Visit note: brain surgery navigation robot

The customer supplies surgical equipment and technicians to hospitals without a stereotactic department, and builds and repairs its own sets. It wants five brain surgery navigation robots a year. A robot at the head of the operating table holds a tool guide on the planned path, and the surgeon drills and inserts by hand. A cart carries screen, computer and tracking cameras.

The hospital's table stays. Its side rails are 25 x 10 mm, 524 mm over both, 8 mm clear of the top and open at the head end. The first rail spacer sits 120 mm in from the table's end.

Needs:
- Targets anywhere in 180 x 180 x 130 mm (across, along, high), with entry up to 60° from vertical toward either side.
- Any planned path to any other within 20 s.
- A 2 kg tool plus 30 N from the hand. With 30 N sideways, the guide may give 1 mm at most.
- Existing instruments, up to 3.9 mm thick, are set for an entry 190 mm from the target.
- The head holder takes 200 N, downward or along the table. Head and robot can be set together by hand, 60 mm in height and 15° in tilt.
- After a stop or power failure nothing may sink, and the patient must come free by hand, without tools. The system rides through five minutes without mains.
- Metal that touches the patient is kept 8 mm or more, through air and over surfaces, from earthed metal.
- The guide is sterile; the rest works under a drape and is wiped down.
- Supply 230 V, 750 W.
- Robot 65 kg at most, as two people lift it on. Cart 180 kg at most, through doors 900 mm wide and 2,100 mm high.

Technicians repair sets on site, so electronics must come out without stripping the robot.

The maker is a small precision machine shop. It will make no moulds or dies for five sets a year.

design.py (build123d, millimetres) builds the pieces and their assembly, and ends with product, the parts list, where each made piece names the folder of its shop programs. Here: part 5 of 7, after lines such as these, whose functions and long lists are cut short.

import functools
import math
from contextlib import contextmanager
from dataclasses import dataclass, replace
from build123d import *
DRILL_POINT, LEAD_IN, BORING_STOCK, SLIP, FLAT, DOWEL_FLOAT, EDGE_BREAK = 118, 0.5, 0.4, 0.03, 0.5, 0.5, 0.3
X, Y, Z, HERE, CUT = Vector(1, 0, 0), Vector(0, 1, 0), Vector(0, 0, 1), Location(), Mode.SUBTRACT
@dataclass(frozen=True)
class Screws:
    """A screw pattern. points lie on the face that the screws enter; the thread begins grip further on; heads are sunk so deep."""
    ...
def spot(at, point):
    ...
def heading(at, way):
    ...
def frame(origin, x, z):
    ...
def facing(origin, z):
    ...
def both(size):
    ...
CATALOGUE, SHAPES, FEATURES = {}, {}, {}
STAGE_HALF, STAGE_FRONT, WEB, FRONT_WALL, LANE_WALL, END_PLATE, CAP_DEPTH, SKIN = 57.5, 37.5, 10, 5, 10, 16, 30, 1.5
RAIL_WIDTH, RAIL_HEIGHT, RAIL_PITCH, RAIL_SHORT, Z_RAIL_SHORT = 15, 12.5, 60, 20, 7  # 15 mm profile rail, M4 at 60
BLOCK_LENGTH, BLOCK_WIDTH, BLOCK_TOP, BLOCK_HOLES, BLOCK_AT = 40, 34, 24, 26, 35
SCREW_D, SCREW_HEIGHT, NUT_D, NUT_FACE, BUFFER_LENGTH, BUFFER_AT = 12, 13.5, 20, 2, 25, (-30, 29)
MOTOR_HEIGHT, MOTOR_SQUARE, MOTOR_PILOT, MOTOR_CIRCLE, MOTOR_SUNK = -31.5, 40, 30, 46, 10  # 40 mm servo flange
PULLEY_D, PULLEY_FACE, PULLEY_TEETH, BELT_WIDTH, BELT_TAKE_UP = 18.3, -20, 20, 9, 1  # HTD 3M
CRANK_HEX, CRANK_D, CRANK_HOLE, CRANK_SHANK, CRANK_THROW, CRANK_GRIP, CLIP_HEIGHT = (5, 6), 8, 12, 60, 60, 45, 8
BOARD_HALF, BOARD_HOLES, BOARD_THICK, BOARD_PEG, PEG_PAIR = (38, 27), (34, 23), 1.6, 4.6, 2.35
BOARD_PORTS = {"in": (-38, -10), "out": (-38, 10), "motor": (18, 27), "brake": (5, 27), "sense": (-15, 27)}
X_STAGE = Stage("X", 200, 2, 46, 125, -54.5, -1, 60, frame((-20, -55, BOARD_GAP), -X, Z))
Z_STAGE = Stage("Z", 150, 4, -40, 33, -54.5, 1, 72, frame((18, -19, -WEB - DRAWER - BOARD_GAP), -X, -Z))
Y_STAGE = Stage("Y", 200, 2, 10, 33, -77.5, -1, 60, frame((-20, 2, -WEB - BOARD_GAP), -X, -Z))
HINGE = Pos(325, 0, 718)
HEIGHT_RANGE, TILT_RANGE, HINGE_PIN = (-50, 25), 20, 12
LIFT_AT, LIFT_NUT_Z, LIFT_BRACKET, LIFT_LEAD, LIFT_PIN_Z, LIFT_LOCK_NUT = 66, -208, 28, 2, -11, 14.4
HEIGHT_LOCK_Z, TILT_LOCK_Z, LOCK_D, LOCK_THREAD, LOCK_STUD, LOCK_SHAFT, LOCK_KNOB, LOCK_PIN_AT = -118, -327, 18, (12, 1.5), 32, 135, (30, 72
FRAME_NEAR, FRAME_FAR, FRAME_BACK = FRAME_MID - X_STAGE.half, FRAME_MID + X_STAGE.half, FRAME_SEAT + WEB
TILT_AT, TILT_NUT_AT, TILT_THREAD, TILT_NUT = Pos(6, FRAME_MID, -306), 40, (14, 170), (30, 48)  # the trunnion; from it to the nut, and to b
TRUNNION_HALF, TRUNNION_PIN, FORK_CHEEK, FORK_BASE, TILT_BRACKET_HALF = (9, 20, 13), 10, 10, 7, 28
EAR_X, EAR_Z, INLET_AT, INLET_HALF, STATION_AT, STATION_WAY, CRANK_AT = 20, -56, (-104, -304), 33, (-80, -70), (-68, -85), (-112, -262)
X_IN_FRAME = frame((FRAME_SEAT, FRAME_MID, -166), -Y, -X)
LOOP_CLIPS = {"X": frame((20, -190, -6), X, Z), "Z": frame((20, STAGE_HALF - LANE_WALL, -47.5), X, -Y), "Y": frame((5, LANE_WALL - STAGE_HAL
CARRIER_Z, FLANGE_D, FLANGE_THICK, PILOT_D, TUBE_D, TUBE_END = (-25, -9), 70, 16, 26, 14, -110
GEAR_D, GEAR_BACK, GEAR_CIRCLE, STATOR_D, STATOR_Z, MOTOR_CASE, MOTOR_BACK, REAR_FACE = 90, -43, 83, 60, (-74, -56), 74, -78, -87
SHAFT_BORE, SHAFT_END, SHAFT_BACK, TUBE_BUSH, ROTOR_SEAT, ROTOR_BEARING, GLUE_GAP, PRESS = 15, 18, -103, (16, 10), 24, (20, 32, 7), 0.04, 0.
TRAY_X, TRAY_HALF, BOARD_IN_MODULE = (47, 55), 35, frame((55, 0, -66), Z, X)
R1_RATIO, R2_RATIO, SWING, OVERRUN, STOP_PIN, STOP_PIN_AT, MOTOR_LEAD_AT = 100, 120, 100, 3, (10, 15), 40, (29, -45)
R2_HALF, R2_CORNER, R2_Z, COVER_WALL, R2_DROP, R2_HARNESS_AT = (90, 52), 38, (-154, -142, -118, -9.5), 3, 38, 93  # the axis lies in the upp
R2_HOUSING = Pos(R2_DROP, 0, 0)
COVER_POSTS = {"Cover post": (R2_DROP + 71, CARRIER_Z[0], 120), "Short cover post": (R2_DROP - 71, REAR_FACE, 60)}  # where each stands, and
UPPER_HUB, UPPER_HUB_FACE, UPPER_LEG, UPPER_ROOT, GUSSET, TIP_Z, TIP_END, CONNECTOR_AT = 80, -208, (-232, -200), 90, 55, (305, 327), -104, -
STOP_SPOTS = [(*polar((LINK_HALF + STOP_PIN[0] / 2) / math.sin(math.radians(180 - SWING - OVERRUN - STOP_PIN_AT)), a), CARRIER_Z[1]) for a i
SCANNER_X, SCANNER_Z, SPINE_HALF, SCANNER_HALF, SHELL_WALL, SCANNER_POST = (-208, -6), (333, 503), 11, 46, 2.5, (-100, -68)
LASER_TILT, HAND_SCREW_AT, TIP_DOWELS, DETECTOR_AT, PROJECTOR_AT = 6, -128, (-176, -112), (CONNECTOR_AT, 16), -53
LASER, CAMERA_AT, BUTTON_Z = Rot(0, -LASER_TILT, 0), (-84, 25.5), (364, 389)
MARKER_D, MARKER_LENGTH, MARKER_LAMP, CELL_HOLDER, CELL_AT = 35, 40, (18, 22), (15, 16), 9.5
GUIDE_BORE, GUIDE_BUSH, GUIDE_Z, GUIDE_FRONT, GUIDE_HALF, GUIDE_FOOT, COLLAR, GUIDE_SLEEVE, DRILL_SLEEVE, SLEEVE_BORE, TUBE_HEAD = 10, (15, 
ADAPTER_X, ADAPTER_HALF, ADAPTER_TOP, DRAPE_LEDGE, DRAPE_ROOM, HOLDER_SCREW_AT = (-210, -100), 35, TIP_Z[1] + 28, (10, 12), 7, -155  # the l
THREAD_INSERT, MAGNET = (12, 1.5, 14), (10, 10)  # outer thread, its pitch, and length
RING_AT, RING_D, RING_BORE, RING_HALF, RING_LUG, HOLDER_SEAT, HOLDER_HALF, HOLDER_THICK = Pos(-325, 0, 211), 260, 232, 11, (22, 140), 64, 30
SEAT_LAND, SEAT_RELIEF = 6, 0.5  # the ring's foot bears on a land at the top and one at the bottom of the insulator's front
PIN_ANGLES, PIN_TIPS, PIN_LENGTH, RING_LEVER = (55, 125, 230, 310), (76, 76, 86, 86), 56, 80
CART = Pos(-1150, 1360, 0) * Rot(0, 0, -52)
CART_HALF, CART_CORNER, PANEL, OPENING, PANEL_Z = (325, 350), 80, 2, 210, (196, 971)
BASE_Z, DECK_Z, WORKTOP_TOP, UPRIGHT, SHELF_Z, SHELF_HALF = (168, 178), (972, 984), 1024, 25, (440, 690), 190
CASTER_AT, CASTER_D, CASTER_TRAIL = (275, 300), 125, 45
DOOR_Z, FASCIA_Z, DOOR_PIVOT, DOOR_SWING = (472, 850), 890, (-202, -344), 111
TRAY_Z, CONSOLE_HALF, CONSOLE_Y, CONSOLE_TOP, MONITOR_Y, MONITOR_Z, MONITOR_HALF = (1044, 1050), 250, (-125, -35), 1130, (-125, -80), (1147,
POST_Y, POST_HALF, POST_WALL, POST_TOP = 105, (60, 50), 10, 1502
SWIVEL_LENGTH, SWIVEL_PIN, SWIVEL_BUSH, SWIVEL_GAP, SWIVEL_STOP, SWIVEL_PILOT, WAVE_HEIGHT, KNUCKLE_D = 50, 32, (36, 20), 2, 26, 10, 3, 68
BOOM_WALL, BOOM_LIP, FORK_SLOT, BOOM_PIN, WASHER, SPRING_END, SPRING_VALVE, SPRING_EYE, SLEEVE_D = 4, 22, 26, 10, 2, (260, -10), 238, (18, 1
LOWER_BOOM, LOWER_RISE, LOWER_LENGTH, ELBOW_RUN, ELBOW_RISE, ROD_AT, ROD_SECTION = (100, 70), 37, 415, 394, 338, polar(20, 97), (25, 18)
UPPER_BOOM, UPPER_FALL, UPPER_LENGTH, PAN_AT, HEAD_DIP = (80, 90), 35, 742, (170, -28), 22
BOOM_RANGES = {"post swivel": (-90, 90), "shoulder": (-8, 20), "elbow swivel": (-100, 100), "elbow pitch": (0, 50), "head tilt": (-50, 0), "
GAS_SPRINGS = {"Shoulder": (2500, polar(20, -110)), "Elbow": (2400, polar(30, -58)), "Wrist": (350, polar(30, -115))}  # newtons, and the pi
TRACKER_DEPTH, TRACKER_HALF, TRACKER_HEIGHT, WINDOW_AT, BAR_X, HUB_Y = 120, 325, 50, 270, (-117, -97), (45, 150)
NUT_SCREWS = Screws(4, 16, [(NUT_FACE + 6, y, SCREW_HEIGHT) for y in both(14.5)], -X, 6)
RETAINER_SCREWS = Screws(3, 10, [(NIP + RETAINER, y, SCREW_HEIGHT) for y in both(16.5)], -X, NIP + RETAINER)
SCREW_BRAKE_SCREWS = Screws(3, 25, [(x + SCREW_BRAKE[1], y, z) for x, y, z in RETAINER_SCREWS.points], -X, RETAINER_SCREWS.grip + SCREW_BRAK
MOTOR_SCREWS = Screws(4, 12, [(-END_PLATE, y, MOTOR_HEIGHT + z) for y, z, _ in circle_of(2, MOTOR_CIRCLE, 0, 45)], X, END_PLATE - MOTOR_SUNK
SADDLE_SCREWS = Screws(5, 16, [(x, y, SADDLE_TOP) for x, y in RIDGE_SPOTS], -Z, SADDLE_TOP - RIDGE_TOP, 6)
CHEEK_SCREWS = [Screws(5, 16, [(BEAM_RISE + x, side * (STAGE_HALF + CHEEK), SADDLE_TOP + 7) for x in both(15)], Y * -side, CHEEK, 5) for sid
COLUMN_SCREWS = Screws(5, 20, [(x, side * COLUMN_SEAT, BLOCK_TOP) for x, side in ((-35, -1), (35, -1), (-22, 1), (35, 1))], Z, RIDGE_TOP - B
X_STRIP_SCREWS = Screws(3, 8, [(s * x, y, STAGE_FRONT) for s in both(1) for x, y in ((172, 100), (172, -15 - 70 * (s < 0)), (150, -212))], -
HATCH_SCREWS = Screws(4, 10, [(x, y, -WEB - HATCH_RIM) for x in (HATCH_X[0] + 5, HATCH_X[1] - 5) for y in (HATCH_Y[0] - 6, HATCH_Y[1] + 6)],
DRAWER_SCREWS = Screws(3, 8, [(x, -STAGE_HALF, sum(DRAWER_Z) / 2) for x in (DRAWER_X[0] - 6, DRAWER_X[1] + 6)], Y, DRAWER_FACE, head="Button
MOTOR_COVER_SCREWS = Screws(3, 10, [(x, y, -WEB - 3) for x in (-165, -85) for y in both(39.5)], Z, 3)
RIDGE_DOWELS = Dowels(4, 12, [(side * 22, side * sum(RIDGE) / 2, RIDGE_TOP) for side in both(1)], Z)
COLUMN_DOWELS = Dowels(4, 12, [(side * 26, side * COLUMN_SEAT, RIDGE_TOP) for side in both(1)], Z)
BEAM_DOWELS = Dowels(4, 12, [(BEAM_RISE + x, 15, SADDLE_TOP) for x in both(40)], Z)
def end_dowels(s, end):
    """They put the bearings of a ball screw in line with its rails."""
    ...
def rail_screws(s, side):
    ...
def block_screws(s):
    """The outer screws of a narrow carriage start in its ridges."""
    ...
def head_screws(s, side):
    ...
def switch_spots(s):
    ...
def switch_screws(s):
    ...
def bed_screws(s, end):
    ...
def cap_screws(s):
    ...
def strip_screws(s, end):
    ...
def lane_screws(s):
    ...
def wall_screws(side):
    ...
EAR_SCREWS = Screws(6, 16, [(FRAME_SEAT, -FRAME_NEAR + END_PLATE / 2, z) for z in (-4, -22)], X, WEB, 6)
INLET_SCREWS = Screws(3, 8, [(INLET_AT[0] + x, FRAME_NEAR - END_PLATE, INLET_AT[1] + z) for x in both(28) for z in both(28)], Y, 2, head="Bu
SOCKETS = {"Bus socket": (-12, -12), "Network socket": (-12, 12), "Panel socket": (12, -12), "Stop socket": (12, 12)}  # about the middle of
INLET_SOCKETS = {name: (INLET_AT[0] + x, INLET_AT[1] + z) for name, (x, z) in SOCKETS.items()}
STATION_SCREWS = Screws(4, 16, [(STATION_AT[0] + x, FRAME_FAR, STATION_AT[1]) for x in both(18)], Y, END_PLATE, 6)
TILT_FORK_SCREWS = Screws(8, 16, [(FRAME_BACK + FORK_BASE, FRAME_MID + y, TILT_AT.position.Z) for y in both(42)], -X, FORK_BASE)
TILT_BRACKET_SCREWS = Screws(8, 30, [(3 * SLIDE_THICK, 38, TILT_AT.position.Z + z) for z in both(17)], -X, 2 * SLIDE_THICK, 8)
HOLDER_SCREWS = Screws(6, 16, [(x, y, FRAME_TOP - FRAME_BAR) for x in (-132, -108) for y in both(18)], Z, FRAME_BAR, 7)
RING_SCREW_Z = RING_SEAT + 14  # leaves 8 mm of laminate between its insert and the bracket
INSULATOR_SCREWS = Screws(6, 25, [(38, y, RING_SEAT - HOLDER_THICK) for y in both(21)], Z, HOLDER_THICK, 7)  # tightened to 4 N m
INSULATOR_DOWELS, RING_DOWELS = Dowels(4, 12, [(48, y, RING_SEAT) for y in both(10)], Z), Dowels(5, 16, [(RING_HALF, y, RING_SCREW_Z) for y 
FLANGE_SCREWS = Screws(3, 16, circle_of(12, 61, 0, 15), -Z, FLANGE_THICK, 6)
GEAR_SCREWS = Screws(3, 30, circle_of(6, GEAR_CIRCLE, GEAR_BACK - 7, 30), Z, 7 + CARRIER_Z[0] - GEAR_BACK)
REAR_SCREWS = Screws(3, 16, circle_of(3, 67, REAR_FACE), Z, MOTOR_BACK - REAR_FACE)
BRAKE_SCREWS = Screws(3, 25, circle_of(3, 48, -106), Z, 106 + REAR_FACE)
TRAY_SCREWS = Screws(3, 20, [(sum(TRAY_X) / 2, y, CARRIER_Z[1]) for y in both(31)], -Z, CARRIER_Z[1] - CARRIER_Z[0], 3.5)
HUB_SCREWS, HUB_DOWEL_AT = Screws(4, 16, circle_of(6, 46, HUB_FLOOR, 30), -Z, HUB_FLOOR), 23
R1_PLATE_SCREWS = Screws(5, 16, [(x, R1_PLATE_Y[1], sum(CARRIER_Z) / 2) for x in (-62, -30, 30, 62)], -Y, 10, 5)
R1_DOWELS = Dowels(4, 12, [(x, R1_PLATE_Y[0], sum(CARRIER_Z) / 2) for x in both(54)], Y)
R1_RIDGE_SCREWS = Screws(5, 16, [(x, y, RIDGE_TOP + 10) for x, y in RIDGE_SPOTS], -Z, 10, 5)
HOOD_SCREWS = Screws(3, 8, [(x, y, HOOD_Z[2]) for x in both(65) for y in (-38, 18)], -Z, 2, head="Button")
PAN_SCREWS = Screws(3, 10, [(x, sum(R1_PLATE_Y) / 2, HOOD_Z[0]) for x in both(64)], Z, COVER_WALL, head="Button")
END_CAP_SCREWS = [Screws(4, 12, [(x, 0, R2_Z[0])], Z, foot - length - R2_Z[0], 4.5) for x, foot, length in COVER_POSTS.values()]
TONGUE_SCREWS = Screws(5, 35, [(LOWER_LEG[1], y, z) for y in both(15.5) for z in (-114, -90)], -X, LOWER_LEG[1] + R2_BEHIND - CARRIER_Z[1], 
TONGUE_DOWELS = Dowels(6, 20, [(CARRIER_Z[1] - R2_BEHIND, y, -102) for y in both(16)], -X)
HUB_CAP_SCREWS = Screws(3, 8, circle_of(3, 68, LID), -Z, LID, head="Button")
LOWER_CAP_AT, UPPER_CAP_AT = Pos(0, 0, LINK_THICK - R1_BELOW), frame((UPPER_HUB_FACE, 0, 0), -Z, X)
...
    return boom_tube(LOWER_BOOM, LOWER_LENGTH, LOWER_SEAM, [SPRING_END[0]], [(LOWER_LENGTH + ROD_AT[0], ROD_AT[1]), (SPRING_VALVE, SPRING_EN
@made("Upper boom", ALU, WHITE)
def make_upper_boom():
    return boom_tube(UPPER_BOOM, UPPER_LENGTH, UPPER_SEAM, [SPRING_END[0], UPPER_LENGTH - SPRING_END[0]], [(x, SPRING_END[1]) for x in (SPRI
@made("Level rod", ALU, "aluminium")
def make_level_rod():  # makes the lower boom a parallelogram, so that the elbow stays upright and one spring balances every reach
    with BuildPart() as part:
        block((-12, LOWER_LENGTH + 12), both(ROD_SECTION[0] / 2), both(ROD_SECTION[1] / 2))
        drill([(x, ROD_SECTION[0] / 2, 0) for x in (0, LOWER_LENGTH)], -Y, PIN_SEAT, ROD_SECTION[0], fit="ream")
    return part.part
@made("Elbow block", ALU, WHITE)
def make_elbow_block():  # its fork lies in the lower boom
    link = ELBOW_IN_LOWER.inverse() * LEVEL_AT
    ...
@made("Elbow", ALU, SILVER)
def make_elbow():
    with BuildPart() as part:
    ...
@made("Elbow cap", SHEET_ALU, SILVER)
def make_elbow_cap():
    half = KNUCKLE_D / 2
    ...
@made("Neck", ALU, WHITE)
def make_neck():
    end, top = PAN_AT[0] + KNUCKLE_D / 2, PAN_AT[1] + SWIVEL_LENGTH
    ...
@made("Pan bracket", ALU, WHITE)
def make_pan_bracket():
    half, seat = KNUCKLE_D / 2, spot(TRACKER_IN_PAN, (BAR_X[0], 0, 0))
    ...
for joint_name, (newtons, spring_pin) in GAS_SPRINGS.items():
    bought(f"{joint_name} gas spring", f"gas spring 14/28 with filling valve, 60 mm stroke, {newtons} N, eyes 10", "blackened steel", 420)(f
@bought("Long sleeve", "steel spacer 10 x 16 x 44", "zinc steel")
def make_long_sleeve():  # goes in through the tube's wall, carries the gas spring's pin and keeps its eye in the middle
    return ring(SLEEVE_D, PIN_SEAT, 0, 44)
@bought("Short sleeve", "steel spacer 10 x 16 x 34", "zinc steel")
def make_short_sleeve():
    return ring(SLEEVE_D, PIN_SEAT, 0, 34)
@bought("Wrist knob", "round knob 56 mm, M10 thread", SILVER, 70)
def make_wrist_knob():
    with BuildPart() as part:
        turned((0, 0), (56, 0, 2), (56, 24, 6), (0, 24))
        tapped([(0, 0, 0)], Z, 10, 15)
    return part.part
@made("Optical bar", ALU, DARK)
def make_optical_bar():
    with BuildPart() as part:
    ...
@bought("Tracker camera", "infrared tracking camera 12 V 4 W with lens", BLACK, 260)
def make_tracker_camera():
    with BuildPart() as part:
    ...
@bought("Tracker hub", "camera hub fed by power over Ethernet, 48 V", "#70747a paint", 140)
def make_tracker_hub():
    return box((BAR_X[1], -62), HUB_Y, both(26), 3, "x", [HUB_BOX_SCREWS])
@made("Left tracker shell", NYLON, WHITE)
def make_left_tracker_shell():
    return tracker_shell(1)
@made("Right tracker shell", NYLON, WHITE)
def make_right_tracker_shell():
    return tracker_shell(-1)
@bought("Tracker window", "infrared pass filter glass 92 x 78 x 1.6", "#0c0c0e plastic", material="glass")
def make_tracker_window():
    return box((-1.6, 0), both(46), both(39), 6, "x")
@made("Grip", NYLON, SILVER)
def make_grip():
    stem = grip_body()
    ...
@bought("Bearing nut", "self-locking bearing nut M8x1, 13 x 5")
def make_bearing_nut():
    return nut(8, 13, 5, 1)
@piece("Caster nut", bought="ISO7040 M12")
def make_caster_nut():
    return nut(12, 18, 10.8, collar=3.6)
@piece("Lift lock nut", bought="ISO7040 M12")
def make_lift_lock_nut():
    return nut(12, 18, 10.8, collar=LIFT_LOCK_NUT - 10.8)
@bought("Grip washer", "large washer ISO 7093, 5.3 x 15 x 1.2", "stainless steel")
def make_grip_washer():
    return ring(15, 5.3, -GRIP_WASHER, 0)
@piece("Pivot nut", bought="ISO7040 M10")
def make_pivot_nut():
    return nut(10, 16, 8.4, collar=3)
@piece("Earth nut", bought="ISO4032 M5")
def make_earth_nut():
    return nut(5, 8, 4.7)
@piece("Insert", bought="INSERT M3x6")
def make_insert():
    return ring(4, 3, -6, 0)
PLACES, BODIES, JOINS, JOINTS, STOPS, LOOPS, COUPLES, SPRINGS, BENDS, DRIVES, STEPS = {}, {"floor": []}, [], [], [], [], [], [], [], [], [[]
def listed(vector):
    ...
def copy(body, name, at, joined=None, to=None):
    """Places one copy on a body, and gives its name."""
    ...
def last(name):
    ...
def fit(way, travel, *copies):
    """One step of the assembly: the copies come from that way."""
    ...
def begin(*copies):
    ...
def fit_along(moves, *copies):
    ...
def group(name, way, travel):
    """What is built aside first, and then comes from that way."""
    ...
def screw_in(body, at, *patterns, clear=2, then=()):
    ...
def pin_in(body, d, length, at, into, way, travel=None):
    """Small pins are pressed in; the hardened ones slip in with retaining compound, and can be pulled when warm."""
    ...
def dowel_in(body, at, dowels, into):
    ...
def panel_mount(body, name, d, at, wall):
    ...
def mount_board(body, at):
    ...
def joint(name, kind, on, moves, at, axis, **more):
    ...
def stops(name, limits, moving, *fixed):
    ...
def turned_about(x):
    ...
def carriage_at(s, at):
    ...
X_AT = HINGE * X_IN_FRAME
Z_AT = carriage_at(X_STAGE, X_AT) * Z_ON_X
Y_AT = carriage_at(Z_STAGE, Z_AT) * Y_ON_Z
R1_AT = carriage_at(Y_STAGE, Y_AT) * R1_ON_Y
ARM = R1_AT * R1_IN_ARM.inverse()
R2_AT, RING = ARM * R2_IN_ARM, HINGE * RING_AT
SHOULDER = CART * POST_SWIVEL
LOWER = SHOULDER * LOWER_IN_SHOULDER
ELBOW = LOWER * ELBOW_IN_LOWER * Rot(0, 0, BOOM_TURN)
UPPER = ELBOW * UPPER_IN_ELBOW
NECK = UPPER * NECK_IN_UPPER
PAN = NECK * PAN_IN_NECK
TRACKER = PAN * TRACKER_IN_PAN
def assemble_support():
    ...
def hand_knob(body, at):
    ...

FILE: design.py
def assemble_tilt_screw():
    """It stands between the height slide and the back plate. The tilt lock only takes up its play."""
    at, collar = HINGE * TILT_AT, TRUNNION_HALF[0] + 1.5
    on_screw, nut_at = at * frame((0, 0, 0), Z, X), at * frame((TILT_NUT_AT, 0, 0), X, Y)
    with group("tilt screw", X, 40):
        begin(copy("slide", "Tilt bracket", HINGE))
        fit(Y, TILT_NUT[1] + 2, copy("tilt nut", "Tilt nut", nut_at))
        fit(-X, TILT_THREAD[1], copy("tilt screw", "Tilt screw", on_screw))
        fit(-X, 40, copy("tilt screw", "Thrust washer", on_screw * Pos(0, 0, collar)))
        trunnion = fit(-X, 40, copy("tilt trunnion", "Tilt trunnion", at))
        fit(-X, 20, copy("tilt screw", "Thrust washer", on_screw * Pos(0, 0, 1.3 - collar)))
        fit(-X, 20, copy("tilt screw", "Pivot nut", on_screw * facing((0, 0, -collar - 0.2), -Z)))
        fit(-X, 30, copy("frame", "Tilt fork", at))
        for side in both(1):
            pin_in("tilt trunnion", TRUNNION_PIN, 20, at * facing((0, side * (TRUNNION_HALF[1] - 10), 0), Y * side), trunnion, Z)
        hand_knob("tilt screw", on_screw * frame((0, 0, TILT_THREAD[1] - 1.5), X, -Z))
    screw_in("slide", HINGE, TILT_BRACKET_SCREWS)
    screw_in("frame", HINGE, TILT_FORK_SCREWS)
    travel = (spot(Rot(0, TILT_RANGE, 0), TILT_AT.position) - TILT_AT.position - X * TILT_NUT_AT).length - TILT_NUT_AT
    joint("tilt nut", "hinge", "slide", "tilt nut", nut_at, Z)
    joint("tilt screw", "screw", "tilt nut", "tilt screw", nut_at, -X, pitch=LIFT_LEAD, range=[0, round(360 * travel / LIFT_LEAD)])
    joint("tilt trunnion", "hinge", "tilt screw", "tilt trunnion", at, X)
    LOOPS.append({"between": ["tilt trunnion", "frame"], "at": listed(at.position), "axis": listed(Y)})


def lock_at(z):
    return HINGE * facing((0, FRAME_NEAR - END_PLATE, z), -Y)


def lock(body, at, boot=False):
    with group(f"lock on {body}", -Y, LOCK_STUD + 5):
        shaft = begin(copy(body, "Lock shaft", at))
        knob = fit(-Y, 25, copy(body, "Lock knob", at * Pos(0, 0, LOCK_SHAFT - 22)))
        pin_in(body, 4, 28, at * facing((-14, 0, LOCK_SHAFT - 22 + LOCK_PIN_AT), X), knob, Z, 32)
        if boot:
            fit(Y, LOCK_STUD + 2, copy(body, "Lock boot", at))
    return shaft

# ---------------------------------------------------------------- Linear stages
def assemble_stage(s, at, on, moves, newtons, speed):
    """Guides, ball screw, end plates, motor, belt and board, on a bed that is there."""
    own, up, ahead = "Z " * (s is Z_STAGE), heading(at, Z), heading(at, X)
    named = lambda name: (own + name).capitalize()
    carriage, drive, idle, screw_body, rotor_body = carriage_at(s, at), at * s.drive_end, at * s.idle_end, f"{s.name} screw", f"{s.name} rotor"
    on_screw, on_motor, bed = drive * SCREW_IN_END, drive * MOTOR_IN_END, last("Back plate" if s is X_STAGE else f"{s.name} bed")
    for side in both(1):
        rail_copy = fit(up, 45, copy(on, f"{s.name} rail", at * Pos(0, side * s.gauge, 0)), *[copy(moves, "Guide block", carriage * Pos(x, side * s.gauge, 0)) for x in both(BLOCK_AT)])
        screw_in(on, at, rail_screws(s, side), clear=30)
        if side == s.side:
            fit_along([heading(at, Y * side) * 10.5, up * 45] if s is X_STAGE else [ahead * 2 * s.half], copy(on, "Scale", at * Pos(0, side * (s.gauge + RAIL_WIDTH / 2 + 0.45), 0), "glue", rail_copy))
    fit(up, 45, *[copy(on, "Limit switch", at * Pos(p) * Rot(0, 0, 180 * (p[0] < 0))) for p in switch_spots(s)])
    screw_in(on, at, switch_screws(s))
    if s is Y_STAGE:
        mount_board(on, at * s.board)
    else:
        holder, screws = ("Board hatch", HATCH_SCREWS) if s is X_STAGE else ("Board drawer", DRAWER_SCREWS)
        with group(holder.lower(), heading(at, -screws.way), 75):
            begin(copy(on, holder, at))
            mount_board(on, at * s.board)
            if s is X_STAGE:
                fit(up, 20, copy(on, "Tilt switch", at * s.board * Pos(0, 0, BOARD_THICK), "glue", last("Drive board")))
        screw_in(on, at, screws)
    fit(heading(at, Z if s is X_STAGE else -Z), 45, copy(on, "Cable clip", at * LOOP_CLIPS[s.name], "glue", bed))
    with group(f"{s.name} carriage", up, 50):
        slider = begin(copy(moves, "X carriage" if s is X_STAGE else "Carriage", carriage))
        screw_copy = fit(ahead, 2 * s.half, copy(screw_body, named("ball screw"), on_screw), nut_copy := copy(moves, named("ball nut"), carriage))
        screw_in(moves, carriage, NUT_SCREWS)
        fit(-up, 20, copy(moves, "Read head", carriage * Pos(0, s.side * (s.gauge + 13), 0)))
        screw_in(moves, carriage, head_screws(s, s.side))
        dowel_in(moves, carriage, COLUMN_DOWELS if s is X_STAGE else RIDGE_DOWELS, slider)
    screw_in(moves, carriage, *block_screws(s))
    for end in both(1):
        dowel_in(on, at, end_dowels(s, end), bed)
    plates = [("Far wall", HINGE), ("Near wall", HINGE)] if s is X_STAGE else [(f"{s.name} drive plate", drive), (f"{s.name} idle plate", idle)]
    with group(f"{s.name} idle end", ahead, 40):
        begin(copy(on, *plates[1]))
        seat = idle * SCREW_IN_END
        fit(-ahead, 10, copy(on, "Idle bearing outer", seat), copy(screw_body, "Idle bearing inner", seat, "press", screw_copy))
        buffers = [fit(-ahead, 10, copy(on, "Buffer", idle * facing((0, *BUFFER_AT), -X)))]
    with group(f"{s.name} drive end", -ahead, 150):
        begin(copy(on, *plates[0]))
        fit(ahead, 20, copy(on, "Fixed bearing outer", on_screw), copy(screw_body, "Fixed bearing inner", on_screw))
        fit(ahead, 10, copy(on, "Bearing retainer", drive))
        if s is Z_STAGE:
            fit(ahead, 10, copy(on, "Screw brake", on_screw), copy(screw_body, "Screw brake disc", on_screw))
        screw_in(on, drive, SCREW_BRAKE_SCREWS if s is Z_STAGE else RETAINER_SCREWS)
        buffers.insert(0, fit(ahead, 10, copy(on, "Buffer", drive * facing((0, *BUFFER_AT), X))))
        motor = fit(ahead, 40, *[copy(on, named(part), on_motor) for part in ("motor", "motor brake", "motor encoder")], rotor := copy(rotor_body, named("motor rotor"), on_motor))
        screw_in(on, drive, MOTOR_SCREWS)
    if s is X_STAGE:
        screw_in(on, HINGE, wall_screws(-1)[0], wall_screws(1)[0])
    else:
        screw_in(on, at, bed_screws(s, -1), bed_screws(s, 1))
    fit(-ahead, 30, copy(screw_body, "Bearing nut", on_screw * Pos(0, 0, -19)))
    pulleys = []
    for body, name, height, bore in ((screw_body, "Screw pulley", SCREW_HEIGHT, 6), (rotor_body, "Motor pulley", MOTOR_HEIGHT, 8)):
        hub = drive * frame((PULLEY_FACE, 0, height), Y, X)
        pulleys.append(fit(-ahead, 20, copy(body, name, hub)))
        screw_in(body, hub, Screws(3, 4, [(bore / 2 + 4 - FLAT, 0, -2.8)], -X, 0, head="Set"))
    STEPS[-1].append({"put": [copy(on, "Belt", drive)], "in_place": "wound"})  # slipped over both pulleys with the motor slackened, then tensioned in the motor's slots
    with group(f"{s.name} cap", -ahead, 30):
        cap = begin(copy(on, "Beam cap" if s is Y_STAGE else "Belt cap", drive))
        fit(-ahead, 5, copy(on, "Crank plug", drive * facing((-END_PLATE - CAP_DEPTH, 0, SCREW_HEIGHT), -X), "press", cap))
    screw_in(on, drive, cap_screws(s))
    travel = [end - s.pose for end in both(s.stroke / 2)]
    joint(s.name, "slide", on, moves, carriage, X, range=travel)
    stops(s.name, travel, slider, *buffers)
    joint(screw_body, "hinge", on, screw_body, on_screw, Z)
    joint(rotor_body, "hinge", on, rotor_body, on_motor, Z)
    COUPLES.append({"follows": screw_body, "drive": s.name, "ratio": -360 / s.lead, "between": [screw_copy, nut_copy], "unit": True})
    COUPLES.append({"follows": rotor_body, "drive": screw_body, "between": pulleys[::-1], "belt": last("Belt")})
    DRIVES.append({"joint": s.name, "by": [motor, rotor], "rated": newtons, "peak": 2 * newtons, "speed": speed, "brake": True})


def assemble_frame():
    with group("stage frame", -X, 220):
        begin(copy("frame", "Back plate", X_AT))
        fit(X, 20, copy("frame", "Far ear", HINGE))
        screw_in("frame", HINGE, EAR_SCREWS)
        assemble_stage(X_STAGE, X_AT, "frame", "column", 300, 25)
        fit(X, 60, copy("frame", "X motor cover", X_AT))
        screw_in("frame", X_AT, MOTOR_COVER_SCREWS)
        with group("inlet", -Y, 30):
            begin(copy("frame", "Inlet plate", HINGE))
            for name, (x, z) in INLET_SOCKETS.items():
                panel_mount("frame", name, 14, HINGE * facing((x, FRAME_NEAR - END_PLATE, z), -Y), 2)
        fit(Y, 10, copy("frame", "Stop station", HINGE))
        screw_in("frame", HINGE, INLET_SCREWS, STATION_SCREWS)
        crank = HINGE * frame((CRANK_AT[0], FRAME_FAR + END_PLATE + CLIP_HEIGHT, CRANK_AT[1]), X, -Z)
        clips = [copy("frame", "Crank clip", crank * Pos(x, 0, z) * Rot(0, 0, 180), "glue", last("Far wall")) for x, z in ((0, CRANK_SHANK / 3), (CRANK_THROW, CRANK_SHANK + CRANK_GRIP / 2))]
        fit(Y, 10, *clips)
        fit(Y, 15, key := copy("frame", "Hand crank", crank))
        JOINS.extend([key, clip, "snap"] for clip in clips)
        fit(-X, 110, copy("frame", "Earth lug", X_AT * frame(Vector(FRAME_EARTH_SCREW.points[0]) - Z * LUG, Y, Z)))
        screw_in("frame", X_AT, FRAME_EARTH_SCREW)
        fit(-X, 110, *[copy("frame", "Strip post", X_AT * Pos(x, y, 0)) for x, y, _ in X_STRIP_SCREWS.points])
        fit(-X, 80, copy("frame", "X strip", X_AT), copy("frame", "X lower strip", X_AT))
        screw_in("frame", X_AT, X_STRIP_SCREWS)
        fit(-Z, 30, copy("frame", "Bottom bar", HINGE))
        with group("top bar", Z, 30):
            begin(copy("frame", "Top bar", HINGE))
            fit(Z, 20, copy("frame", "Head bracket", HINGE))
            screw_in("frame", HINGE, HOLDER_SCREWS)
        screw_in("frame", HINGE, *wall_screws(-1)[1:], *wall_screws(1)[1:])
        with group("column", -X, 130):
            assemble_bed(Z_STAGE, Z_AT, "column", "beam", 600, 20)
        screw_in("column", carriage_at(X_STAGE, X_AT), COLUMN_SCREWS)
    for side in both(1):
        pin_in("slide", HINGE_PIN, 40, HINGE * facing((0, side * 40, 0), Y * side), last("Height slide"), Z)
    assemble_tilt_screw()
    shaft, loosened, removed = lock("tilt lock", seated := lock_at(TILT_LOCK_Z)), 180, 11 * 360
    joint("tilt lock", "screw", "slide", "tilt lock", seated, Z, pitch=LOCK_THREAD[1], range=[0, removed], comes_out=True)
    joint("tilt", "hinge", "slide", "frame", HINGE, Y, range=[0, TILT_RANGE], after={"tilt lock": loosened}, holds_by=[shaft, last("Near wall")])
    stops("tilt", (0, TILT_RANGE), last("Near wall"), shaft)


def assemble_bed(s, at, on, moves, newtons, speed):
    bed = begin(copy(on, f"{s.name} bed", at))
    assemble_stage(s, at, on, moves, newtons, speed)
    fit(heading(at, Z), 10, *[copy(on, f"{s.name} {lip}", at, "glue", bed) for lip in LIPS])
    fit(heading(at, -Z), 10, copy(on, f"{s.name} lane cover", at))
    fit(heading(at, Z), 10, copy(on, f"{s.name} strip", at))
    screw_in(on, at, lane_screws(s), *[strip_screws(s, end) for end in (both(1) if s is Z_STAGE else (-1,))])


# ---------------------------------------------------------------- Rotary modules and links
def assemble_module(axis, at, on, moves, ratio, torque):
    """Reducer, motor, brake and encoders go into the carrier from behind, and the board on its tray after them."""
    rotor_body, front = f"{axis} rotor", heading(at, Z)
    with group(f"{axis} module", -front, 60):
        spline = begin(copy(moves, f"{axis} circular spline", at), copy(moves, f"{axis} bearing inner", at), copy(on, f"{axis} bearing outer", at),
                       copy(on, f"{axis} flexspline", at), generator := copy(rotor_body, f"{axis} wave generator", at))
        with group(f"{axis} motor", -front, 30):
            housing = begin(copy(on, "Motor housing", at))
            stator = fit(-front, 30, copy(on, "Stator", at, "glue", housing))
            with group(f"{axis} rotor shaft", -front, 65):
                shaft = begin(copy(rotor_body, "Rotor shaft", at, "glue", generator))
                fit(-front, 12, copy(rotor_body, "Tube bush", at, "press", shaft))
                rotor = fit(-front, 50, copy(rotor_body, "Rotor", at, "glue", shaft))
                for z, way in ((-52, front), (MOTOR_BACK - ROTOR_BEARING[2], -front)):
                    fit(way, 36, copy(on, "Rotor bearing outer", at * Pos(0, 0, z), "glue" * (way is front), housing), copy(rotor_body, "Rotor bearing inner", at * Pos(0, 0, z), "press", shaft))
            fit(-front, 30, copy(on, "Rear plate", at))
            screw_in(on, at, REAR_SCREWS)
        with group(f"{axis} output", front, 110):
            flange = begin(copy(moves, "Output flange", at))
            tube = fit(-front, 20, copy(moves, "Cable tube", at, "glue", flange))
            pin_in(moves, 4, 12, at * Pos(HUB_DOWEL_AT, 0, -7), flange, Z)
        screw_in(moves, at, FLANGE_SCREWS)
        fit(-front, 26, copy(on, "Brake", at), copy(rotor_body, "Brake disc", at, "glue", shaft))
        fit(-front, 12, copy(rotor_body, "Motor ring", at, "glue", shaft))
        fit(-front, 14, copy(on, "Encoder head", at))
        screw_in(on, at, BRAKE_SCREWS)
        fit(-front, 6, copy(moves, "Output ring", at, "glue", tube))
    screw_in(on, at, GEAR_SCREWS)
    fit(front, 20, copy(on, "Lip seal", at * Pos(0, 0, CARRIER_Z[1]), "press", last(f"{axis} carrier")))
    with group(f"{axis} board", -front, 90):
        begin(copy(on, "Board tray", at))
        mount_board(on, at * BOARD_IN_MODULE)
    screw_in(on, at, TRAY_SCREWS)
    joint(axis, "hinge", on, moves, at, Z, range=list(both(SWING)))
    joint(rotor_body, "hinge", on, rotor_body, at, Z)
    COUPLES.append({"follows": rotor_body, "drive": axis, "ratio": ratio + 1, "between": [generator, spline], "unit": True})
    DRIVES.append({"joint": axis, "by": [stator, rotor], "rated": torque, "peak": 2 * torque, "speed": 15, "brake": True})


def assemble_link(body, name, module, cap):
    link = fit(heading(module, Z), 8, copy(body, f"{name} link", ARM))
    screw_in(body, module, HUB_SCREWS, clear=30)
    fit(heading(module, Z), 8, copy(body, f"{name} hub cap", ARM * cap))
    screw_in(body, ARM * cap, HUB_CAP_SCREWS)
    fit(Y, 10, copy(body, f"{name} lid", ARM, "glue", link))


def screw_to_ridges(s, body, carriage, screws):
    """A carriage, with the guide blocks, read head, dowels and screws along its flanks, holds the stage's lips down as it passes."""
    screw_in(body, carriage, screws)
    passing = [name for name in BODIES[body] if name.startswith(("Carriage", "Guide block", "Read head", "Dowel", "Cap screw"))]
    BENDS.extend([last(f"{s.name} {lip}"), name] for lip in LIPS for name in passing)


def assemble_arm():
    z_carriage, y_carriage = carriage_at(Z_STAGE, Z_AT), carriage_at(Y_STAGE, Y_AT)
    saddle = fit(-X, 30, copy("beam", "Saddle", z_carriage))
    screw_to_ridges(Z_STAGE, "beam", z_carriage, SADDLE_SCREWS)
    dowel_in("beam", z_carriage, BEAM_DOWELS, saddle)
    with group("beam", -X, 30):
        assemble_bed(Y_STAGE, Y_AT, "beam", "R1 housing", 300, 25)
    screw_in("beam", z_carriage, *CHEEK_SCREWS)
    with group("R1 bracket", -Y, 30):
        dowel_in("R1 housing", R1_AT, R1_DOWELS, begin(copy("R1 housing", "R1 carrier", R1_AT)))
        fit(Y, 10, copy("R1 housing", "R1 side plate", R1_AT))
        screw_in("R1 housing", R1_AT, R1_PLATE_SCREWS)
    screw_to_ridges(Y_STAGE, "R1 housing", y_carriage, R1_RIDGE_SCREWS)
    assemble_module("R1", R1_AT, "R1 housing", "lower link", R1_RATIO, 30)
    fit(-Y, 112, copy("R1 housing", "R1 hood", R1_AT))
    fit(-Z, 35, copy("R1 housing", "R1 pan", R1_AT))
    screw_in("R1 housing", R1_AT, HOOD_SCREWS, PAN_SCREWS)
    fit(Z, 12, *[copy("R1 housing", "Stop pin", R1_AT * Pos(p)) for p in STOP_SPOTS])
    assemble_link("lower link", "Lower", R1_AT, LOWER_CAP_AT)
    dowel_in("lower link", ARM, TONGUE_DOWELS, last("Lower link"))
    fit(-X, 20, copy("lower link", "R2 carrier", R2_AT))
    screw_in("lower link", ARM, TONGUE_SCREWS)
    assemble_module("R2", R2_AT, "lower link", "upper link", R2_RATIO, 40)
    fit(X, 12, *[copy("lower link", "Stop pin", R2_AT * Pos(p)) for p in STOP_SPOTS])
    fit(-X, 12, *[copy("lower link", name, R2_AT * facing((x, 0, foot), -Z)) for name, (x, foot, _) in COVER_POSTS.items()])
    fit(-X, 140, copy("lower link", "R2 cover", R2_AT))
    with group("light band", -X, 35):
        band = begin(copy("lower link", "Light band", R2_AT))
        fit(-X, 30, *[copy("lower link", "Band lamp", R2_AT * R2_HOUSING * Rot(0, 0, turn) * Pos(0, COVER_WALL - R2_HALF[1], sum(R2_Z[1:3]) / 2), "glue", band) for turn in (0, 180)])
    fit(-X, 15, copy("lower link", "R2 end cap", R2_AT))
    screw_in("lower link", R2_AT, *END_CAP_SCREWS)
    assemble_link("upper link", "Upper", R2_AT, UPPER_CAP_AT)
    for x in TIP_DOWELS:
        pin_in("upper link", 5, 16, ARM * Pos(x, 0, TIP_Z[1] - 10), last("Upper link"), Z)
    fit(Z, 15, copy("upper link", "Tip connector", ARM * Pos(CONNECTOR_AT, 0, TIP_Z[1] - 10), "glue", last("Upper link")))
    fit(Z, 15, copy("upper link", "Tool detector", ARM * Pos(*DETECTOR_AT, TIP_Z[1]), "glue", last("Upper link")))
    marker("upper link", ARM, "link")


def marker_at(where):
    """x is the way that its cell comes out. The tool holder's marker looks the other way, so that the tracker sees the arm whichever way it leans."""
    return frame(MARKER_SPOTS[where], -X if where == "scanner" else X, -Y if where == "holder" else Y)


def marker(body, at, where):
    at = at * marker_at(where)
    out, aside, mouth = heading(at, Z), heading(at, X), at * facing((MARKER_D / 2, 0, CELL_AT), X)
    with group(f"{where} marker", out, 50):
        case = begin(copy(body, "Marker body", at))
        for name in ("Marker lamp", "Marker glass", "Marker lens"):
            fit(out, 40, copy(body, name, at, "glue", case))
        if where != "scanner":  # that one is fed by the scanner's computer
            fit(aside, 20, copy(body, "Cell holder", mouth, "glue", case))
            for name in ("Marker cell", "Cell cap"):
                fit(aside, 20, copy(body, name, mouth))


def assemble_scanner():
    body, on_line = "upper link", lambda line, z: ARM * Pos(along(line, z)) * line
    with group("scanner", Z, 20):
        spine = begin(copy(body, "Scanner spine", ARM))
        fit(heading(LASER, -Z), 25, copy(body, "Laser", on_line(LASER, SCANNER_Z[0] + 0.5), "glue", spine))
        fit_along([Z * 19, Y * 30], copy(body, "Projector", ARM * Pos(PROJECTOR_AT, 0, SCANNER_Z[0]), "glue", spine))
        for side, at, screws in zip(both(1), (turned_about(CAMERA_AT[0]), HERE), CAMERA_SCREWS):
            fit(Y * side, 10, copy(body, "Scanner camera", ARM * at))
            screw_in(body, ARM, screws)
        fit(Y, 35, copy(body, "Scanner computer", ARM))
        screw_in(body, ARM, CONTROLLER_SCREWS)
        fit(-X, 15, *[copy(body, "Scanner button", ARM * facing((SCANNER_X[0], 0, z), -X), "glue", spine) for z in BUTTON_Z])
        with group("near shell", -Y, 40):
            shell = begin(copy(body, "Near shell", ARM))
            fit(Y, 10, *[copy(body, "Insert", ARM * facing((x, -SPINE_HALF, z), Y), "press", shell) for x, _, z in SHELL_SCREWS.points])  # melted in
        fit(Y, 40, copy(body, "Far shell", ARM))
        screw_in(body, ARM, SHELL_SCREWS)
        marker(body, ARM, "scanner")
    fit(-Z, 38, copy(body, "Hand screw", ARM * Pos(HAND_SCREW_AT, 0, TIP_Z[0])))


def headed_sleeve(name, tube, top):
    """A depth stop is the sleeve's head, and a reducing tube lies in it."""
    sleeve = begin(copy("floor", name, top))
    fit(Z, COLLAR + 2, copy("floor", "Depth stop", top))
    screw_in("floor", top, Screws(5, 6, [(GUIDE_BORE / 2 + 6, 0, -COLLAR / 2)], -X, 0, head="Set"))
    fit(Z, DRILL_SLEEVE, copy("floor", tube, top, "rests", sleeve))


def stow_tools(board):
    """Sterile adapter, tool holder and drill sleeve wait in the cart while the scanner is on the arm."""
    at, (low, high) = CART * HOLDER_REST, GUIDE_Z
    with group("sterile adapter", Z, 30):
        begin(copy("floor", "Sterile adapter", at))
        for x, z, way in ((HAND_SCREW_AT, TIP_Z[1], -Z), (HOLDER_SCREW_AT, ADAPTER_TOP, Z)):
            fit(way, THREAD_INSERT[2] + 2, copy("floor", "Thread insert", at * facing((x, 0, z), way)))
    fit(-Z, 20, copy("floor", "Shelf screw", at * facing((HAND_SCREW_AT, 0, TIP_Z[1] - PANEL + 14), -Z)))
    with group("tool holder", Z, 30):
        holder = begin(copy("floor", "Tool holder", at))
        dowel_in("floor", at, ADAPTER_DOWELS, holder)
        fit(-Z, 12, copy("floor", "Holder magnet", at * Pos(*DETECTOR_AT, ADAPTER_TOP + 0.5), "glue", holder))
        fit(-Z, 20, copy("floor", "Guide bush", at * Pos(0, 0, low), "press", holder))
        fit(Z, 20, copy("floor", "Guide bush", at * Pos(0, 0, high - GUIDE_BUSH[1]), "press", holder))
        with group("guide sleeve", Z, GUIDE_SLEEVE):
            headed_sleeve("Guide sleeve", "Probe tube", at * Pos(0, 0, high + COLLAR))
        for name, way in (("Sleeve plunger", Y), ("Sleeve screw", X)):
            fit(heading(at, way), 22, copy("floor", name, at * facing(way * GUIDE_BORE / 2 + Z * (low + high) / 2, way)))
        marker("floor", at, "holder")
    fit(Z, 38, copy("floor", "Hand screw", at * facing((HOLDER_SCREW_AT, 0, ADAPTER_TOP + GUIDE_FOOT), -Z)))
    top = CART * Pos(*SLEEVE_REST, SHELF_Z[1] + PANEL + 2 * COLLAR) * Rot(0, 0, -90)
    with group("drill sleeve", Z, DRILL_SLEEVE):
        headed_sleeve("Drill sleeve", "Drill tube", top)
        fit(-Z, DRILL_SLEEVE, copy("floor", "Depth stop", top * Pos(0, 0, -COLLAR), "rests", board))
        fit(heading(top, X), 15, copy("floor", "Collar screw", top * facing((GUIDE_BORE / 2, 0, -1.5 * COLLAR), X)))


def assemble_head_holder():
    dowel_in("frame", RING, INSULATOR_DOWELS, last("Head bracket"))
    fit(Z, 14, copy("frame", "Insulator", RING))
    screw_in("frame", RING, INSULATOR_SCREWS)
    fit(-X, THREAD_INSERT[2] + 2, copy("frame", "Thread insert", RING * facing((RING_HALF + SEAT_RELIEF, 0, RING_SCREW_Z), -X)))
    with group("head ring", -X, 10):
        dowel_in("frame", RING, RING_DOWELS, begin(copy("frame", "Head ring", RING)))
    fit(-X, 38, *[copy("frame", part, RING * frame((-RING_HALF, 0, RING_SCREW_Z), -Y, -X)) for part in ("Ring lever screw", "Ring lever")])
    marker("frame", HINGE, "patient")
    fit(-X, 230, copy("frame", "Head phantom", RING))
    for angle, tip in zip(PIN_ANGLES, PIN_TIPS):
        fit(heading(pin_place(angle, 0), Z), PIN_LENGTH + 2, copy("frame", "Skull pin", RING * pin_place(angle, tip)))


# ---------------------------------------------------------------- Cart
def assemble_units(floor):
    for name, _, size, place, stands_on, _ in CART_UNITS:
        if stands_on == floor:
            fit(Z, 40, copy("floor", name, CART))
            screw_in("floor", CART, unit_screws(size, place, floor))

def assemble_cart():
    right, back = heading(CART, X), heading(CART, Y)
    part = lambda name, at=HERE, *joined: copy("floor", name, CART * at, *joined)
    begin(part("Base plate"))
    for k, (x, y) in enumerate(((x, y) for x in both(CASTER_AT[0]) for y in both(CASTER_AT[1])), 1):
        stem, fork_body, wheel_body = CART * Pos(x, y, 0), f"caster {k}", f"wheels {k}"
        axle = stem * facing((0, CASTER_TRAIL, CASTER_D / 2), X)
        fit(-Z, 32, copy("floor", "Caster stem", stem), copy(fork_body, "Caster body", stem), copy(wheel_body, "Caster wheels", axle), *[copy(wheel_body, "Caster tyre", axle * Pos(0, 0, z)) for z in both(31.5)])
        fit(Z, 22, part("Caster nut", Pos(x, y, BASE_Z[1])))
        joint(fork_body, "hinge", "floor", fork_body, stem, Z)
        joint(wheel_body, "hinge", fork_body, wheel_body, axle, Z)
    fit(-Z, 20, part("Floor lock"), part("Floor lock pedal"))
    fit(Z, 10, *[part("Earth lug", frame((x, y, BASE_Z[1]), Y, Z)) for x, y, _ in EARTH_SCREW.points])
    screw_in("floor", CART, FLOOR_LOCK_SCREWS, EARTH_SCREW)
    assemble_units(BASE_Z)
    for sx, sy, name in ((-1, -1, "Front left"), (1, -1, "Front right"), (-1, 1, "Rear left"), (1, 1, "Rear right")):
        fit(Z, 150, part(f"{name} skirt"))
        screw_in("floor", CART, skirt_screws(sx, sy))
    fit(Z, 30, *[part("Upright", Pos(*p)) for p in SIDE_UPRIGHTS], *[part("Upright", Pos(*p) * Rot(0, 0, 90)) for p in REAR_UPRIGHTS], *[part("Door post", Pos(*p)) for p in DOOR_UPRIGHTS])
    screw_in("floor", CART, FOOT_SCREWS)
    for z, name in zip(SHELF_Z, ("Computer shelf", "Supply shelf")):
        with group(name.lower(), Z, DECK_Z[1] - z):
            board = begin(part(name))
            assemble_units((z, z + PANEL))
            screw_in("floor", CART * Pos(0, 0, z), SHELF_EARTH_SCREW)
            for name, rise in (("Earth lug", 0), ("Earth nut", LUG)):
                fit(Z, 12, part(name, frame(Vector(SHELF_EARTH_SCREW.points[0]) + Z * (z + PANEL + rise), Y, Z)))
            if z == SHELF_Z[1]:
                stow_tools(board)
        screw_in("floor", CART * Pos(0, 0, z), *SHELF_SCREWS, then=[back * 520])
    with group("deck", Z, 150):
        deck = begin(part("Deck"))
        for name, (_, spots) in DECK_WAYS.items():
            fit(Z, 15, *[part(name, Pos(*p, DECK_Z[1]), "press", deck) for p in spots])
        fit(-Z, 20, part("Fascia"))
        fit(-Z, 10, part("Earth lug", frame(DECK_EARTH_SCREW.points[0], Y, Z)))
        post = fit(Z, 20, part("Post"))
        screw_in("floor", CART, FASCIA_SCREWS, POST_SCREWS, DECK_EARTH_SCREW)
    screw_in("floor", CART, DECK_SCREWS)
    fit(Z, POST_TOP - DECK_Z[1] + 5, part("Worktop"))
    screw_in("floor", CART, WORKTOP_SCREWS)
    fit(-back, 20, part("Worktop lamp", HERE, "glue", deck))
    fit(-back, 40, part("Kick panel"))
    for side, screws in zip(both(1), KICK_SCREWS):
        screw_in("floor", CART, screws, clear=5, then=[back * 80, right * side * 250])
    catch = fit(-back, 35, part("Door catch"))
    screw_in("floor", CART, CATCH_SCREWS)
    with group("door", -back, 40):
        door = begin(copy("door", "Door", CART))
        plate = fit(back, 5, copy("door", "Catch plate", CART * facing((OPENING - 13, 10 - CART_HALF[1], sum(DOOR_HOLES[4:]) / 2), Y), "glue", door))
        fit(-Z, 45, part("Lower pivot"))
        fit(Z, 45, part("Upper pivot"))
    screw_in("floor", CART, *PIVOT_SCREWS, clear=8, then=[back * 80, right * -250])
    joint("door", "hinge", "floor", "door", CART * Pos(*DOOR_PIVOT, DOOR_Z[0]), -Z, range=[0, DOOR_SWING], holds_by="hand")  # when shut, its magnetic catch holds it
    stops("door", (0,), plate, catch)
    for side, at in ((1, HERE), (-1, Pos(0, 0, sum(PANEL_Z)) * Rot(0, 180, 0))):
        fit(right * side, 125, part("Side panel", at))
        screw_in("floor", CART * at, SIDE_PANEL_SCREWS)
    with group("rear panel", back, 55):
        panel = begin(part("Rear panel"))
        stud_foot = frame(Vector(PANEL_EARTH_SCREW.points[0]) - Y * PANEL, -Z, -Y)
        screw_in("floor", CART, PANEL_EARTH_SCREW)
        fit(-back, 12, part("Earth lug", stud_foot))
        fit(-back, 12, part("Earth nut", stud_foot * Pos(0, 0, LUG)))
        fit(-back, 10, part("Fan"))
        screw_in("floor", CART, FAN_SCREWS)
        fit(back, 50, part("Mains inlet", Pos(MAINS_AT[0], CART_HALF[1], MAINS_AT[1]), "snap", panel))
        for name, (x, z) in SOCKETS.items():
            panel_mount("floor", name, 14, CART * facing((OUTLET_AT[0] + x, CART_HALF[1], OUTLET_AT[1] + z), Y), PANEL)
        panel_mount("floor", "Pedal socket", 14, socket := CART * facing((PEDAL_SOCKET_AT[0], CART_HALF[1], PEDAL_SOCKET_AT[1]), Y), PANEL)
        with group("holster", back, 10):
            holster = begin(part("Pedal holster"))
            fit(-back, 10, *[part("Insert", facing((x, CART_HALF[1], z), -Y), "press", holster) for x, _, z in HOLSTER_SCREWS.points])  # melted in
        screw_in("floor", CART, HOLSTER_SCREWS)
    screw_in("floor", CART, REAR_PANEL_SCREWS)
    fit(Z, 95, part("Foot switch", HERE, "rests", holster))
    fit(back, 15, copy("floor", "Pedal plug", socket, "snap", last("Pedal socket")))
    with group("handle", Z, 70):
        handle = begin(part("Handle"))
        fit(-Z, 15, *[part("Rivet nut", Pos(x, y, DECK_Z[1]), "crimp", handle) for x, y, _ in HANDLE_SCREWS.points])
    screw_in("floor", CART, HANDLE_SCREWS)
    fit(back, 20, *[part("Handle plug", facing(handle_line()[k], Y), "press", handle) for k in (0, -1)])
    fit(Z, 15, *[part("Tray post", Pos(p)) for p in TRAY_POSTS])
    with group("console", Z, 20):
        begin(part("Console"))
        for name, (x, z, d) in CONSOLE_FRONT.items():
            panel_mount("floor", name, d, CART * facing((x, CONSOLE_Y[0], z), -Y), CONSOLE_WALL)
        panel_mount("floor", "Stop button", 22, CART * facing((-CONSOLE_HALF, *STOP_AT), -X), CONSOLE_WALL)
        with group("keyboard tray", -Z, 10):
            tray = begin(part("Keyboard tray"))
            fit(Z, 15, part("Grommet", Pos(*WIRE_WAY, TRAY_Z[1]), "press", tray))
        screw_in("floor", CART, CONSOLE_SCREWS)
    screw_in("floor", CART, KEYBOARD_SCREWS)
    fit(-back, 20, part("Monitor grommet", facing((0, POST_Y - POST_HALF[1], MONITOR_WAY[1]), -Y), "press", post))
    fit(-back, 20, part("Monitor arm"))
    screw_in("floor", CART, MONITOR_ARM_SCREWS)
    fit(-back, 20, part("Monitor"))
    screw_in("floor", CART, VESA_SCREWS)


# ---------------------------------------------------------------- Boom
def swivel(name, at, on, seat, moves, knuckle, knuckle_at):
    """A hollow pin screws into the knuckle, and its wave washer draws the knuckle onto the friction washer."""
    up = heading(at, Z)
    fit(up, 25, copy(on, "Swivel bush", at * Pos(0, 0, -1), "press", seat))
    fit(-up, 25, copy(on, "Swivel bush", at * Pos(0, 0, SWIVEL_BUSH[1] + 1 - SWIVEL_LENGTH), "press", seat))
    stop = pin_in(on, BOOM_PIN, 32, at * Pos(-SWIVEL_STOP, 0, -24), seat, Z)
    washer = fit(up, 10, copy(on, "Swivel washer", at))
    foot = fit(up, 10, copy(moves, knuckle, knuckle_at))
    with group(f"{name} pin", -up, SWIVEL_LENGTH + 35):
        begin(copy(moves, "Swivel pin", at))
        fit(up, SWIVEL_LENGTH + 35, copy(moves, "Wave washer", at))
    joint(name, "hinge", on, moves, at, Z, range=list(BOOM_RANGES[name]), holds_by=[washer, foot])
    stops(name, BOOM_RANGES[name], foot, stop)
    return foot


def cross_pin(body, at, place, length, into, travel=None):
    return pin_in(body, BOOM_PIN, length, at * facing((place[0], -length / 2, place[1]), Y), into, Z, travel)


def hang_spring(name, at, tube, on, knuckle, moves):
    """The gas spring is pinned to its knuckle before the tube comes over it. It is empty then, and is filled through its valve last, until the link balances."""
    pin, end = (Vector(x, 0, z) for x, z in (GAS_SPRINGS[name][1], SPRING_END))
    spring = fit(heading(at, X), 60, copy(moves, f"{name} gas spring", at * frame(pin, Y.cross(end - pin), end - pin)))
    cross_pin(on, at, GAS_SPRINGS[name][1], tube[0] - 20, knuckle, tube[0])
    SPRINGS.append({"copy": spring, "from": [on, listed(spot(at, pin))], "to": [moves, listed(spot(at, end))]})


def anchor_spring(at, tube, body, walls):
    """One sleeve goes in from outside, the pin finds the eye through the other's hole, and the second sleeve slides over it."""
    def sleeve(side):
        place = at * facing((SPRING_END[0], side * (SPRING_EYE[1] / 2 + 1), SPRING_END[1]), Y * side)
        return fit(heading(place, Z), tube[0] / 2, copy(body, "Long sleeve" if tube is LOWER_BOOM else "Short sleeve", place, "glue", walls))
    cross_pin(body, at, SPRING_END, tube[0], sleeve(-1))
    sleeve(1)


def pivot(at, tube, knuckle_body, tube_body, outward, nut_name="Pivot nut"):
    """The friction washers slide in beside the fork, and the bolt squeezes the tube's cheeks onto them."""
    half = tube[0] / 2
    for side in both(1):
        washer = fit_along([heading(at, outward) * 55, heading(at, Y * side) * 80], copy(knuckle_body, "Friction washer", at * facing((0, side * (half - BOOM_WALL - WASHER), 0), Y * side)))
    screw_in(tube_body, at, Screws(10, tube[0] + (20 if nut_name == "Pivot nut" else 10), [(0, half, 0)], -Y, tube[0]))
    fit(heading(at, -Y), 25, copy(tube_body, nut_name, at * facing((0, -half, 0), -Y)))
    return washer


def pitch_joint(name, at, on, moves, washer, tube, knuckle):
    joint(name, "hinge", on, moves, at, -Y, range=list(BOOM_RANGES[name]), holds_by=[washer, tube])
    stops(name, BOOM_RANGES[name], tube, knuckle)


def assemble_boom():
    with group("shoulder", Z, 20):
        cap = begin(copy("floor", "Post cap", CART))
        shoulder = swivel("post swivel", SHOULDER, "floor", cap, "shoulder", "Shoulder", SHOULDER)
    screw_in("floor", CART, POST_CAP_SCREWS)
    rest = fit(heading(CART, -Y), 20, copy("floor", "Boom rest", CART))
    screw_in("floor", CART, REST_SCREWS)
    for name, face in (("Rest pad", REST_FACE), ("Seat pad", REST_SEAT)):
        top, bottom = (Vector(0, y, z) for y, z in face)
        pad = CART * frame((top + bottom) / 2, X, X.cross(top - bottom))
        fit(heading(pad, Z), 10, copy("floor", name, pad, "glue", rest))
    rod, level, wrist = LOWER * Pos(ROD_AT[0], 0, ROD_AT[1]), LOWER * LEVEL_AT, UPPER * WRIST_AT
    hang_spring("Shoulder", LOWER, LOWER_BOOM, "shoulder", shoulder, "lower boom")
    fit(heading(LOWER, X), 60, copy("level rod", "Level rod", rod))
    cross_pin("shoulder", LOWER, ROD_AT, LOWER_BOOM[0] - 20, shoulder, LOWER_BOOM[0])
    tube = fit(heading(LOWER, X), LOWER_LENGTH + 50, copy("lower boom", "Lower boom", LOWER))
    anchor_spring(LOWER, LOWER_BOOM, "lower boom", tube)
    pitch_joint("shoulder", LOWER, "shoulder", "lower boom", pivot(LOWER, LOWER_BOOM, "shoulder", "lower boom", -X), tube, shoulder)
    fit(heading(hood := SHOULDER * HOOD_IN_SHOULDER, Z), 30, copy("shoulder", "Shoulder hood", hood))
    screw_in("shoulder", hood, SHOULDER_HOOD_SCREWS)
    with group("elbow", heading(LOWER, X), 90):
        seat = begin(copy("elbow block", "Elbow block", LOWER * ELBOW_IN_LOWER))
        elbow = swivel("elbow swivel", ELBOW, "elbow block", seat, "elbow", "Elbow", ELBOW)
    cross_pin("elbow block", level, ROD_AT, LOWER_BOOM[0] - 20, seat, LOWER_BOOM[0])
    pivot(level, LOWER_BOOM, "elbow block", "lower boom", X)
    joint("elbow level", "hinge", "lower boom", "elbow block", level, -Y)
    joint("level rod", "hinge", "shoulder", "level rod", rod, -Y)
    LOOPS.append({"between": ["level rod", "elbow block"], "at": listed((rod * LEVEL_AT).position), "axis": listed(heading(rod, Y))})
    hang_spring("Elbow", UPPER, UPPER_BOOM, "elbow", elbow, "upper boom")
    tube = fit(heading(UPPER, X), SPRING_END[0] + 40, copy("upper boom", "Upper boom", UPPER))
    anchor_spring(UPPER, UPPER_BOOM, "upper boom", tube)
    pitch_joint("elbow pitch", UPPER, "elbow", "upper boom", pivot(UPPER, UPPER_BOOM, "elbow", "upper boom", -X), tube, elbow)
    fit(Z, 10, copy("elbow", "Elbow cap", ELBOW))
    screw_in("elbow", ELBOW, KNUCKLE_CAP_SCREWS)
    with group("neck", heading(UPPER, X), SPRING_END[0] + 40):
        neck = begin(copy("neck", "Neck", NECK))
        swivel("head pan", PAN * UPSIDE_DOWN, "neck", neck, "tracker", "Pan bracket", PAN)
        hang_spring("Wrist", backward := wrist * Rot(0, 0, 180), UPPER_BOOM, "neck", neck, "upper boom")
    anchor_spring(backward, UPPER_BOOM, "upper boom", tube)
    pitch_joint("head tilt", wrist, "upper boom", "neck", pivot(wrist, UPPER_BOOM, "neck", "upper boom", X, "Wrist knob"), tube, neck)
    ahead = heading(TRACKER, X)
    with group("optical bar", ahead, 20):
        begin(copy("tracker", "Optical bar", TRACKER))
        fit(ahead, 10, *[copy("tracker", "Tracker camera", TRACKER * Pos(0, y, 0)) for y in both(WINDOW_AT)], copy("tracker", "Tracker hub", TRACKER))
        screw_in("tracker", TRACKER, TRACKER_CAMERA_SCREWS, HUB_BOX_SCREWS)
    screw_in("tracker", TRACKER, BAR_SCREWS)
    for side, name in ((1, "Left"), (-1, "Right")):
        shell = fit(heading(TRACKER, Y * side), TRACKER_HALF, copy("tracker", f"{name} tracker shell", TRACKER))
        screw_in("tracker", TRACKER, tracker_screws(side))
        fit(ahead, 10, copy("tracker", "Tracker window", TRACKER * Pos(0, side * (WINDOW_AT - 1), 0), "glue", shell))
    fit(heading(TRACKER, -Z), 20, copy("tracker", "Grip", TRACKER))
    fit(heading(TRACKER, -Z), 10, *[copy("tracker", "Grip washer", TRACKER * Pos(p) * Pos(0, 0, GRIP_WASHER)) for p in GRIP_SCREWS.points])
    screw_in("tracker", TRACKER, GRIP_SCREWS)


def assemble():
    assemble_support()
    assemble_frame()
    assemble_head_holder()
    assemble_arm()
    assemble_scanner()
    with group("cart", -X, 400):
        assemble_cart()
        assemble_boom()

def parts_list():
    """The entries of all pieces that are placed, with their threads."""
    for name in PLACES:
        SHAPES[name]()
    return {name: {**CATALOGUE[name], **({"threads": FEATURES[name]["threads"]} if FEATURES[name]["threads"] else {})} for name in PLACES}


def depth(body):
    """How many joints lie between the floor and a body."""
    return next((1 + depth(j["on"]) for j in JOINTS if j["moves"] == body), 0)


# ================================================================ CABLES
MAINS_LEAD, HARNESS, DATA_LEAD, POWER_LEAD, ETHERNET, LEAD, FINE_LEAD, BEND, PORT_HEIGHT, BESIDE = 6, 5, 4, 3, 3, 2, 1.6, 3.2, 5.6, 3.5
EARTH_WIRE, EARTH_COLOUR, ETHERNET_COLOUR, PLUGGED, TIP_ASIDE = 2.8, "#7fae2e plastic", "#2f5fa8 plastic", 4, 1.6


def route(d, *legs, finish="black rubber"):
    """A cable round corners; each leg is a body, its frame, and corners (x, y, z) or (x, y, z, radius) in that frame."""
    corners = [(body, spot(at, p[:3]), p[3] if len(p) > 3 else BEND * d) for body, at, *points in legs for p in map(tuple, points)]
    bodies, points, radii = zip(*corners)
    through = [(bodies[0], points[0], (points[1] - points[0]).normalized())]
    for body, (start, _, end, into, out) in zip(bodies[1:], bends(points, radii[1:])):
        through += [(body, start, into)] * ((start - through[-1][1]).length > 0.5) + [(body, end, out)]
    through += [(bodies[-1], points[-1], (points[-1] - points[-2]).normalized())] * ((points[-1] - through[-1][1]).length > 0.5)
    return d, finish, through


def cores(d, finish, through):
    """A sheathed cable is drawn as one; a thin lead as its red and its black core, side by side."""
    side, before, spots = Plane(z_dir=through[0][2], origin=(0, 0, 0)).x_dir, through[0][2], []
    for body, point, way in through:
        side, before = side - (before + way) * side.dot(way) / (1 + before.dot(way)), way
        spots.append((body, point, side, way))
    strands = [(d, finish, 0)] if d > LEAD else [(d / 2, "red rubber", d / 4), (d / 2, finish, -d / 4)]
    return [{"d": size, "finish": colour, "through": [[body, listed(point + side * off), listed(way)] for body, point, side, way in spots]} for size, colour, off in strands]


def port(board, name, out=0, aside=0):
    """A socket's mouth on a drive board, or a point so far out in front of it."""
    x, y = BOARD_PORTS[name]
    return spot(board, (x - out, y + aside, PORT_HEIGHT) if name in ("in", "out") else (x + aside, y + out, PORT_HEIGHT))


def leave(board, name, out, aside=0):
    return port(board, name, -PLUGGED * (name in ("in", "out")), aside), port(board, name, out, aside)


def enter(board, name, out, aside=0):
    return leave(board, name, out, aside)[::-1]


def inlet(name, x):
    """From the back of one of the robot's sockets, as far as x along the X stage."""
    _, y, high = spot(X_IN_FRAME.inverse(), (INLET_SOCKETS[name][0], 0, INLET_SOCKETS[name][1]))
    return Vector(X_STAGE.half + 2, y, high), Vector(x, y, high)
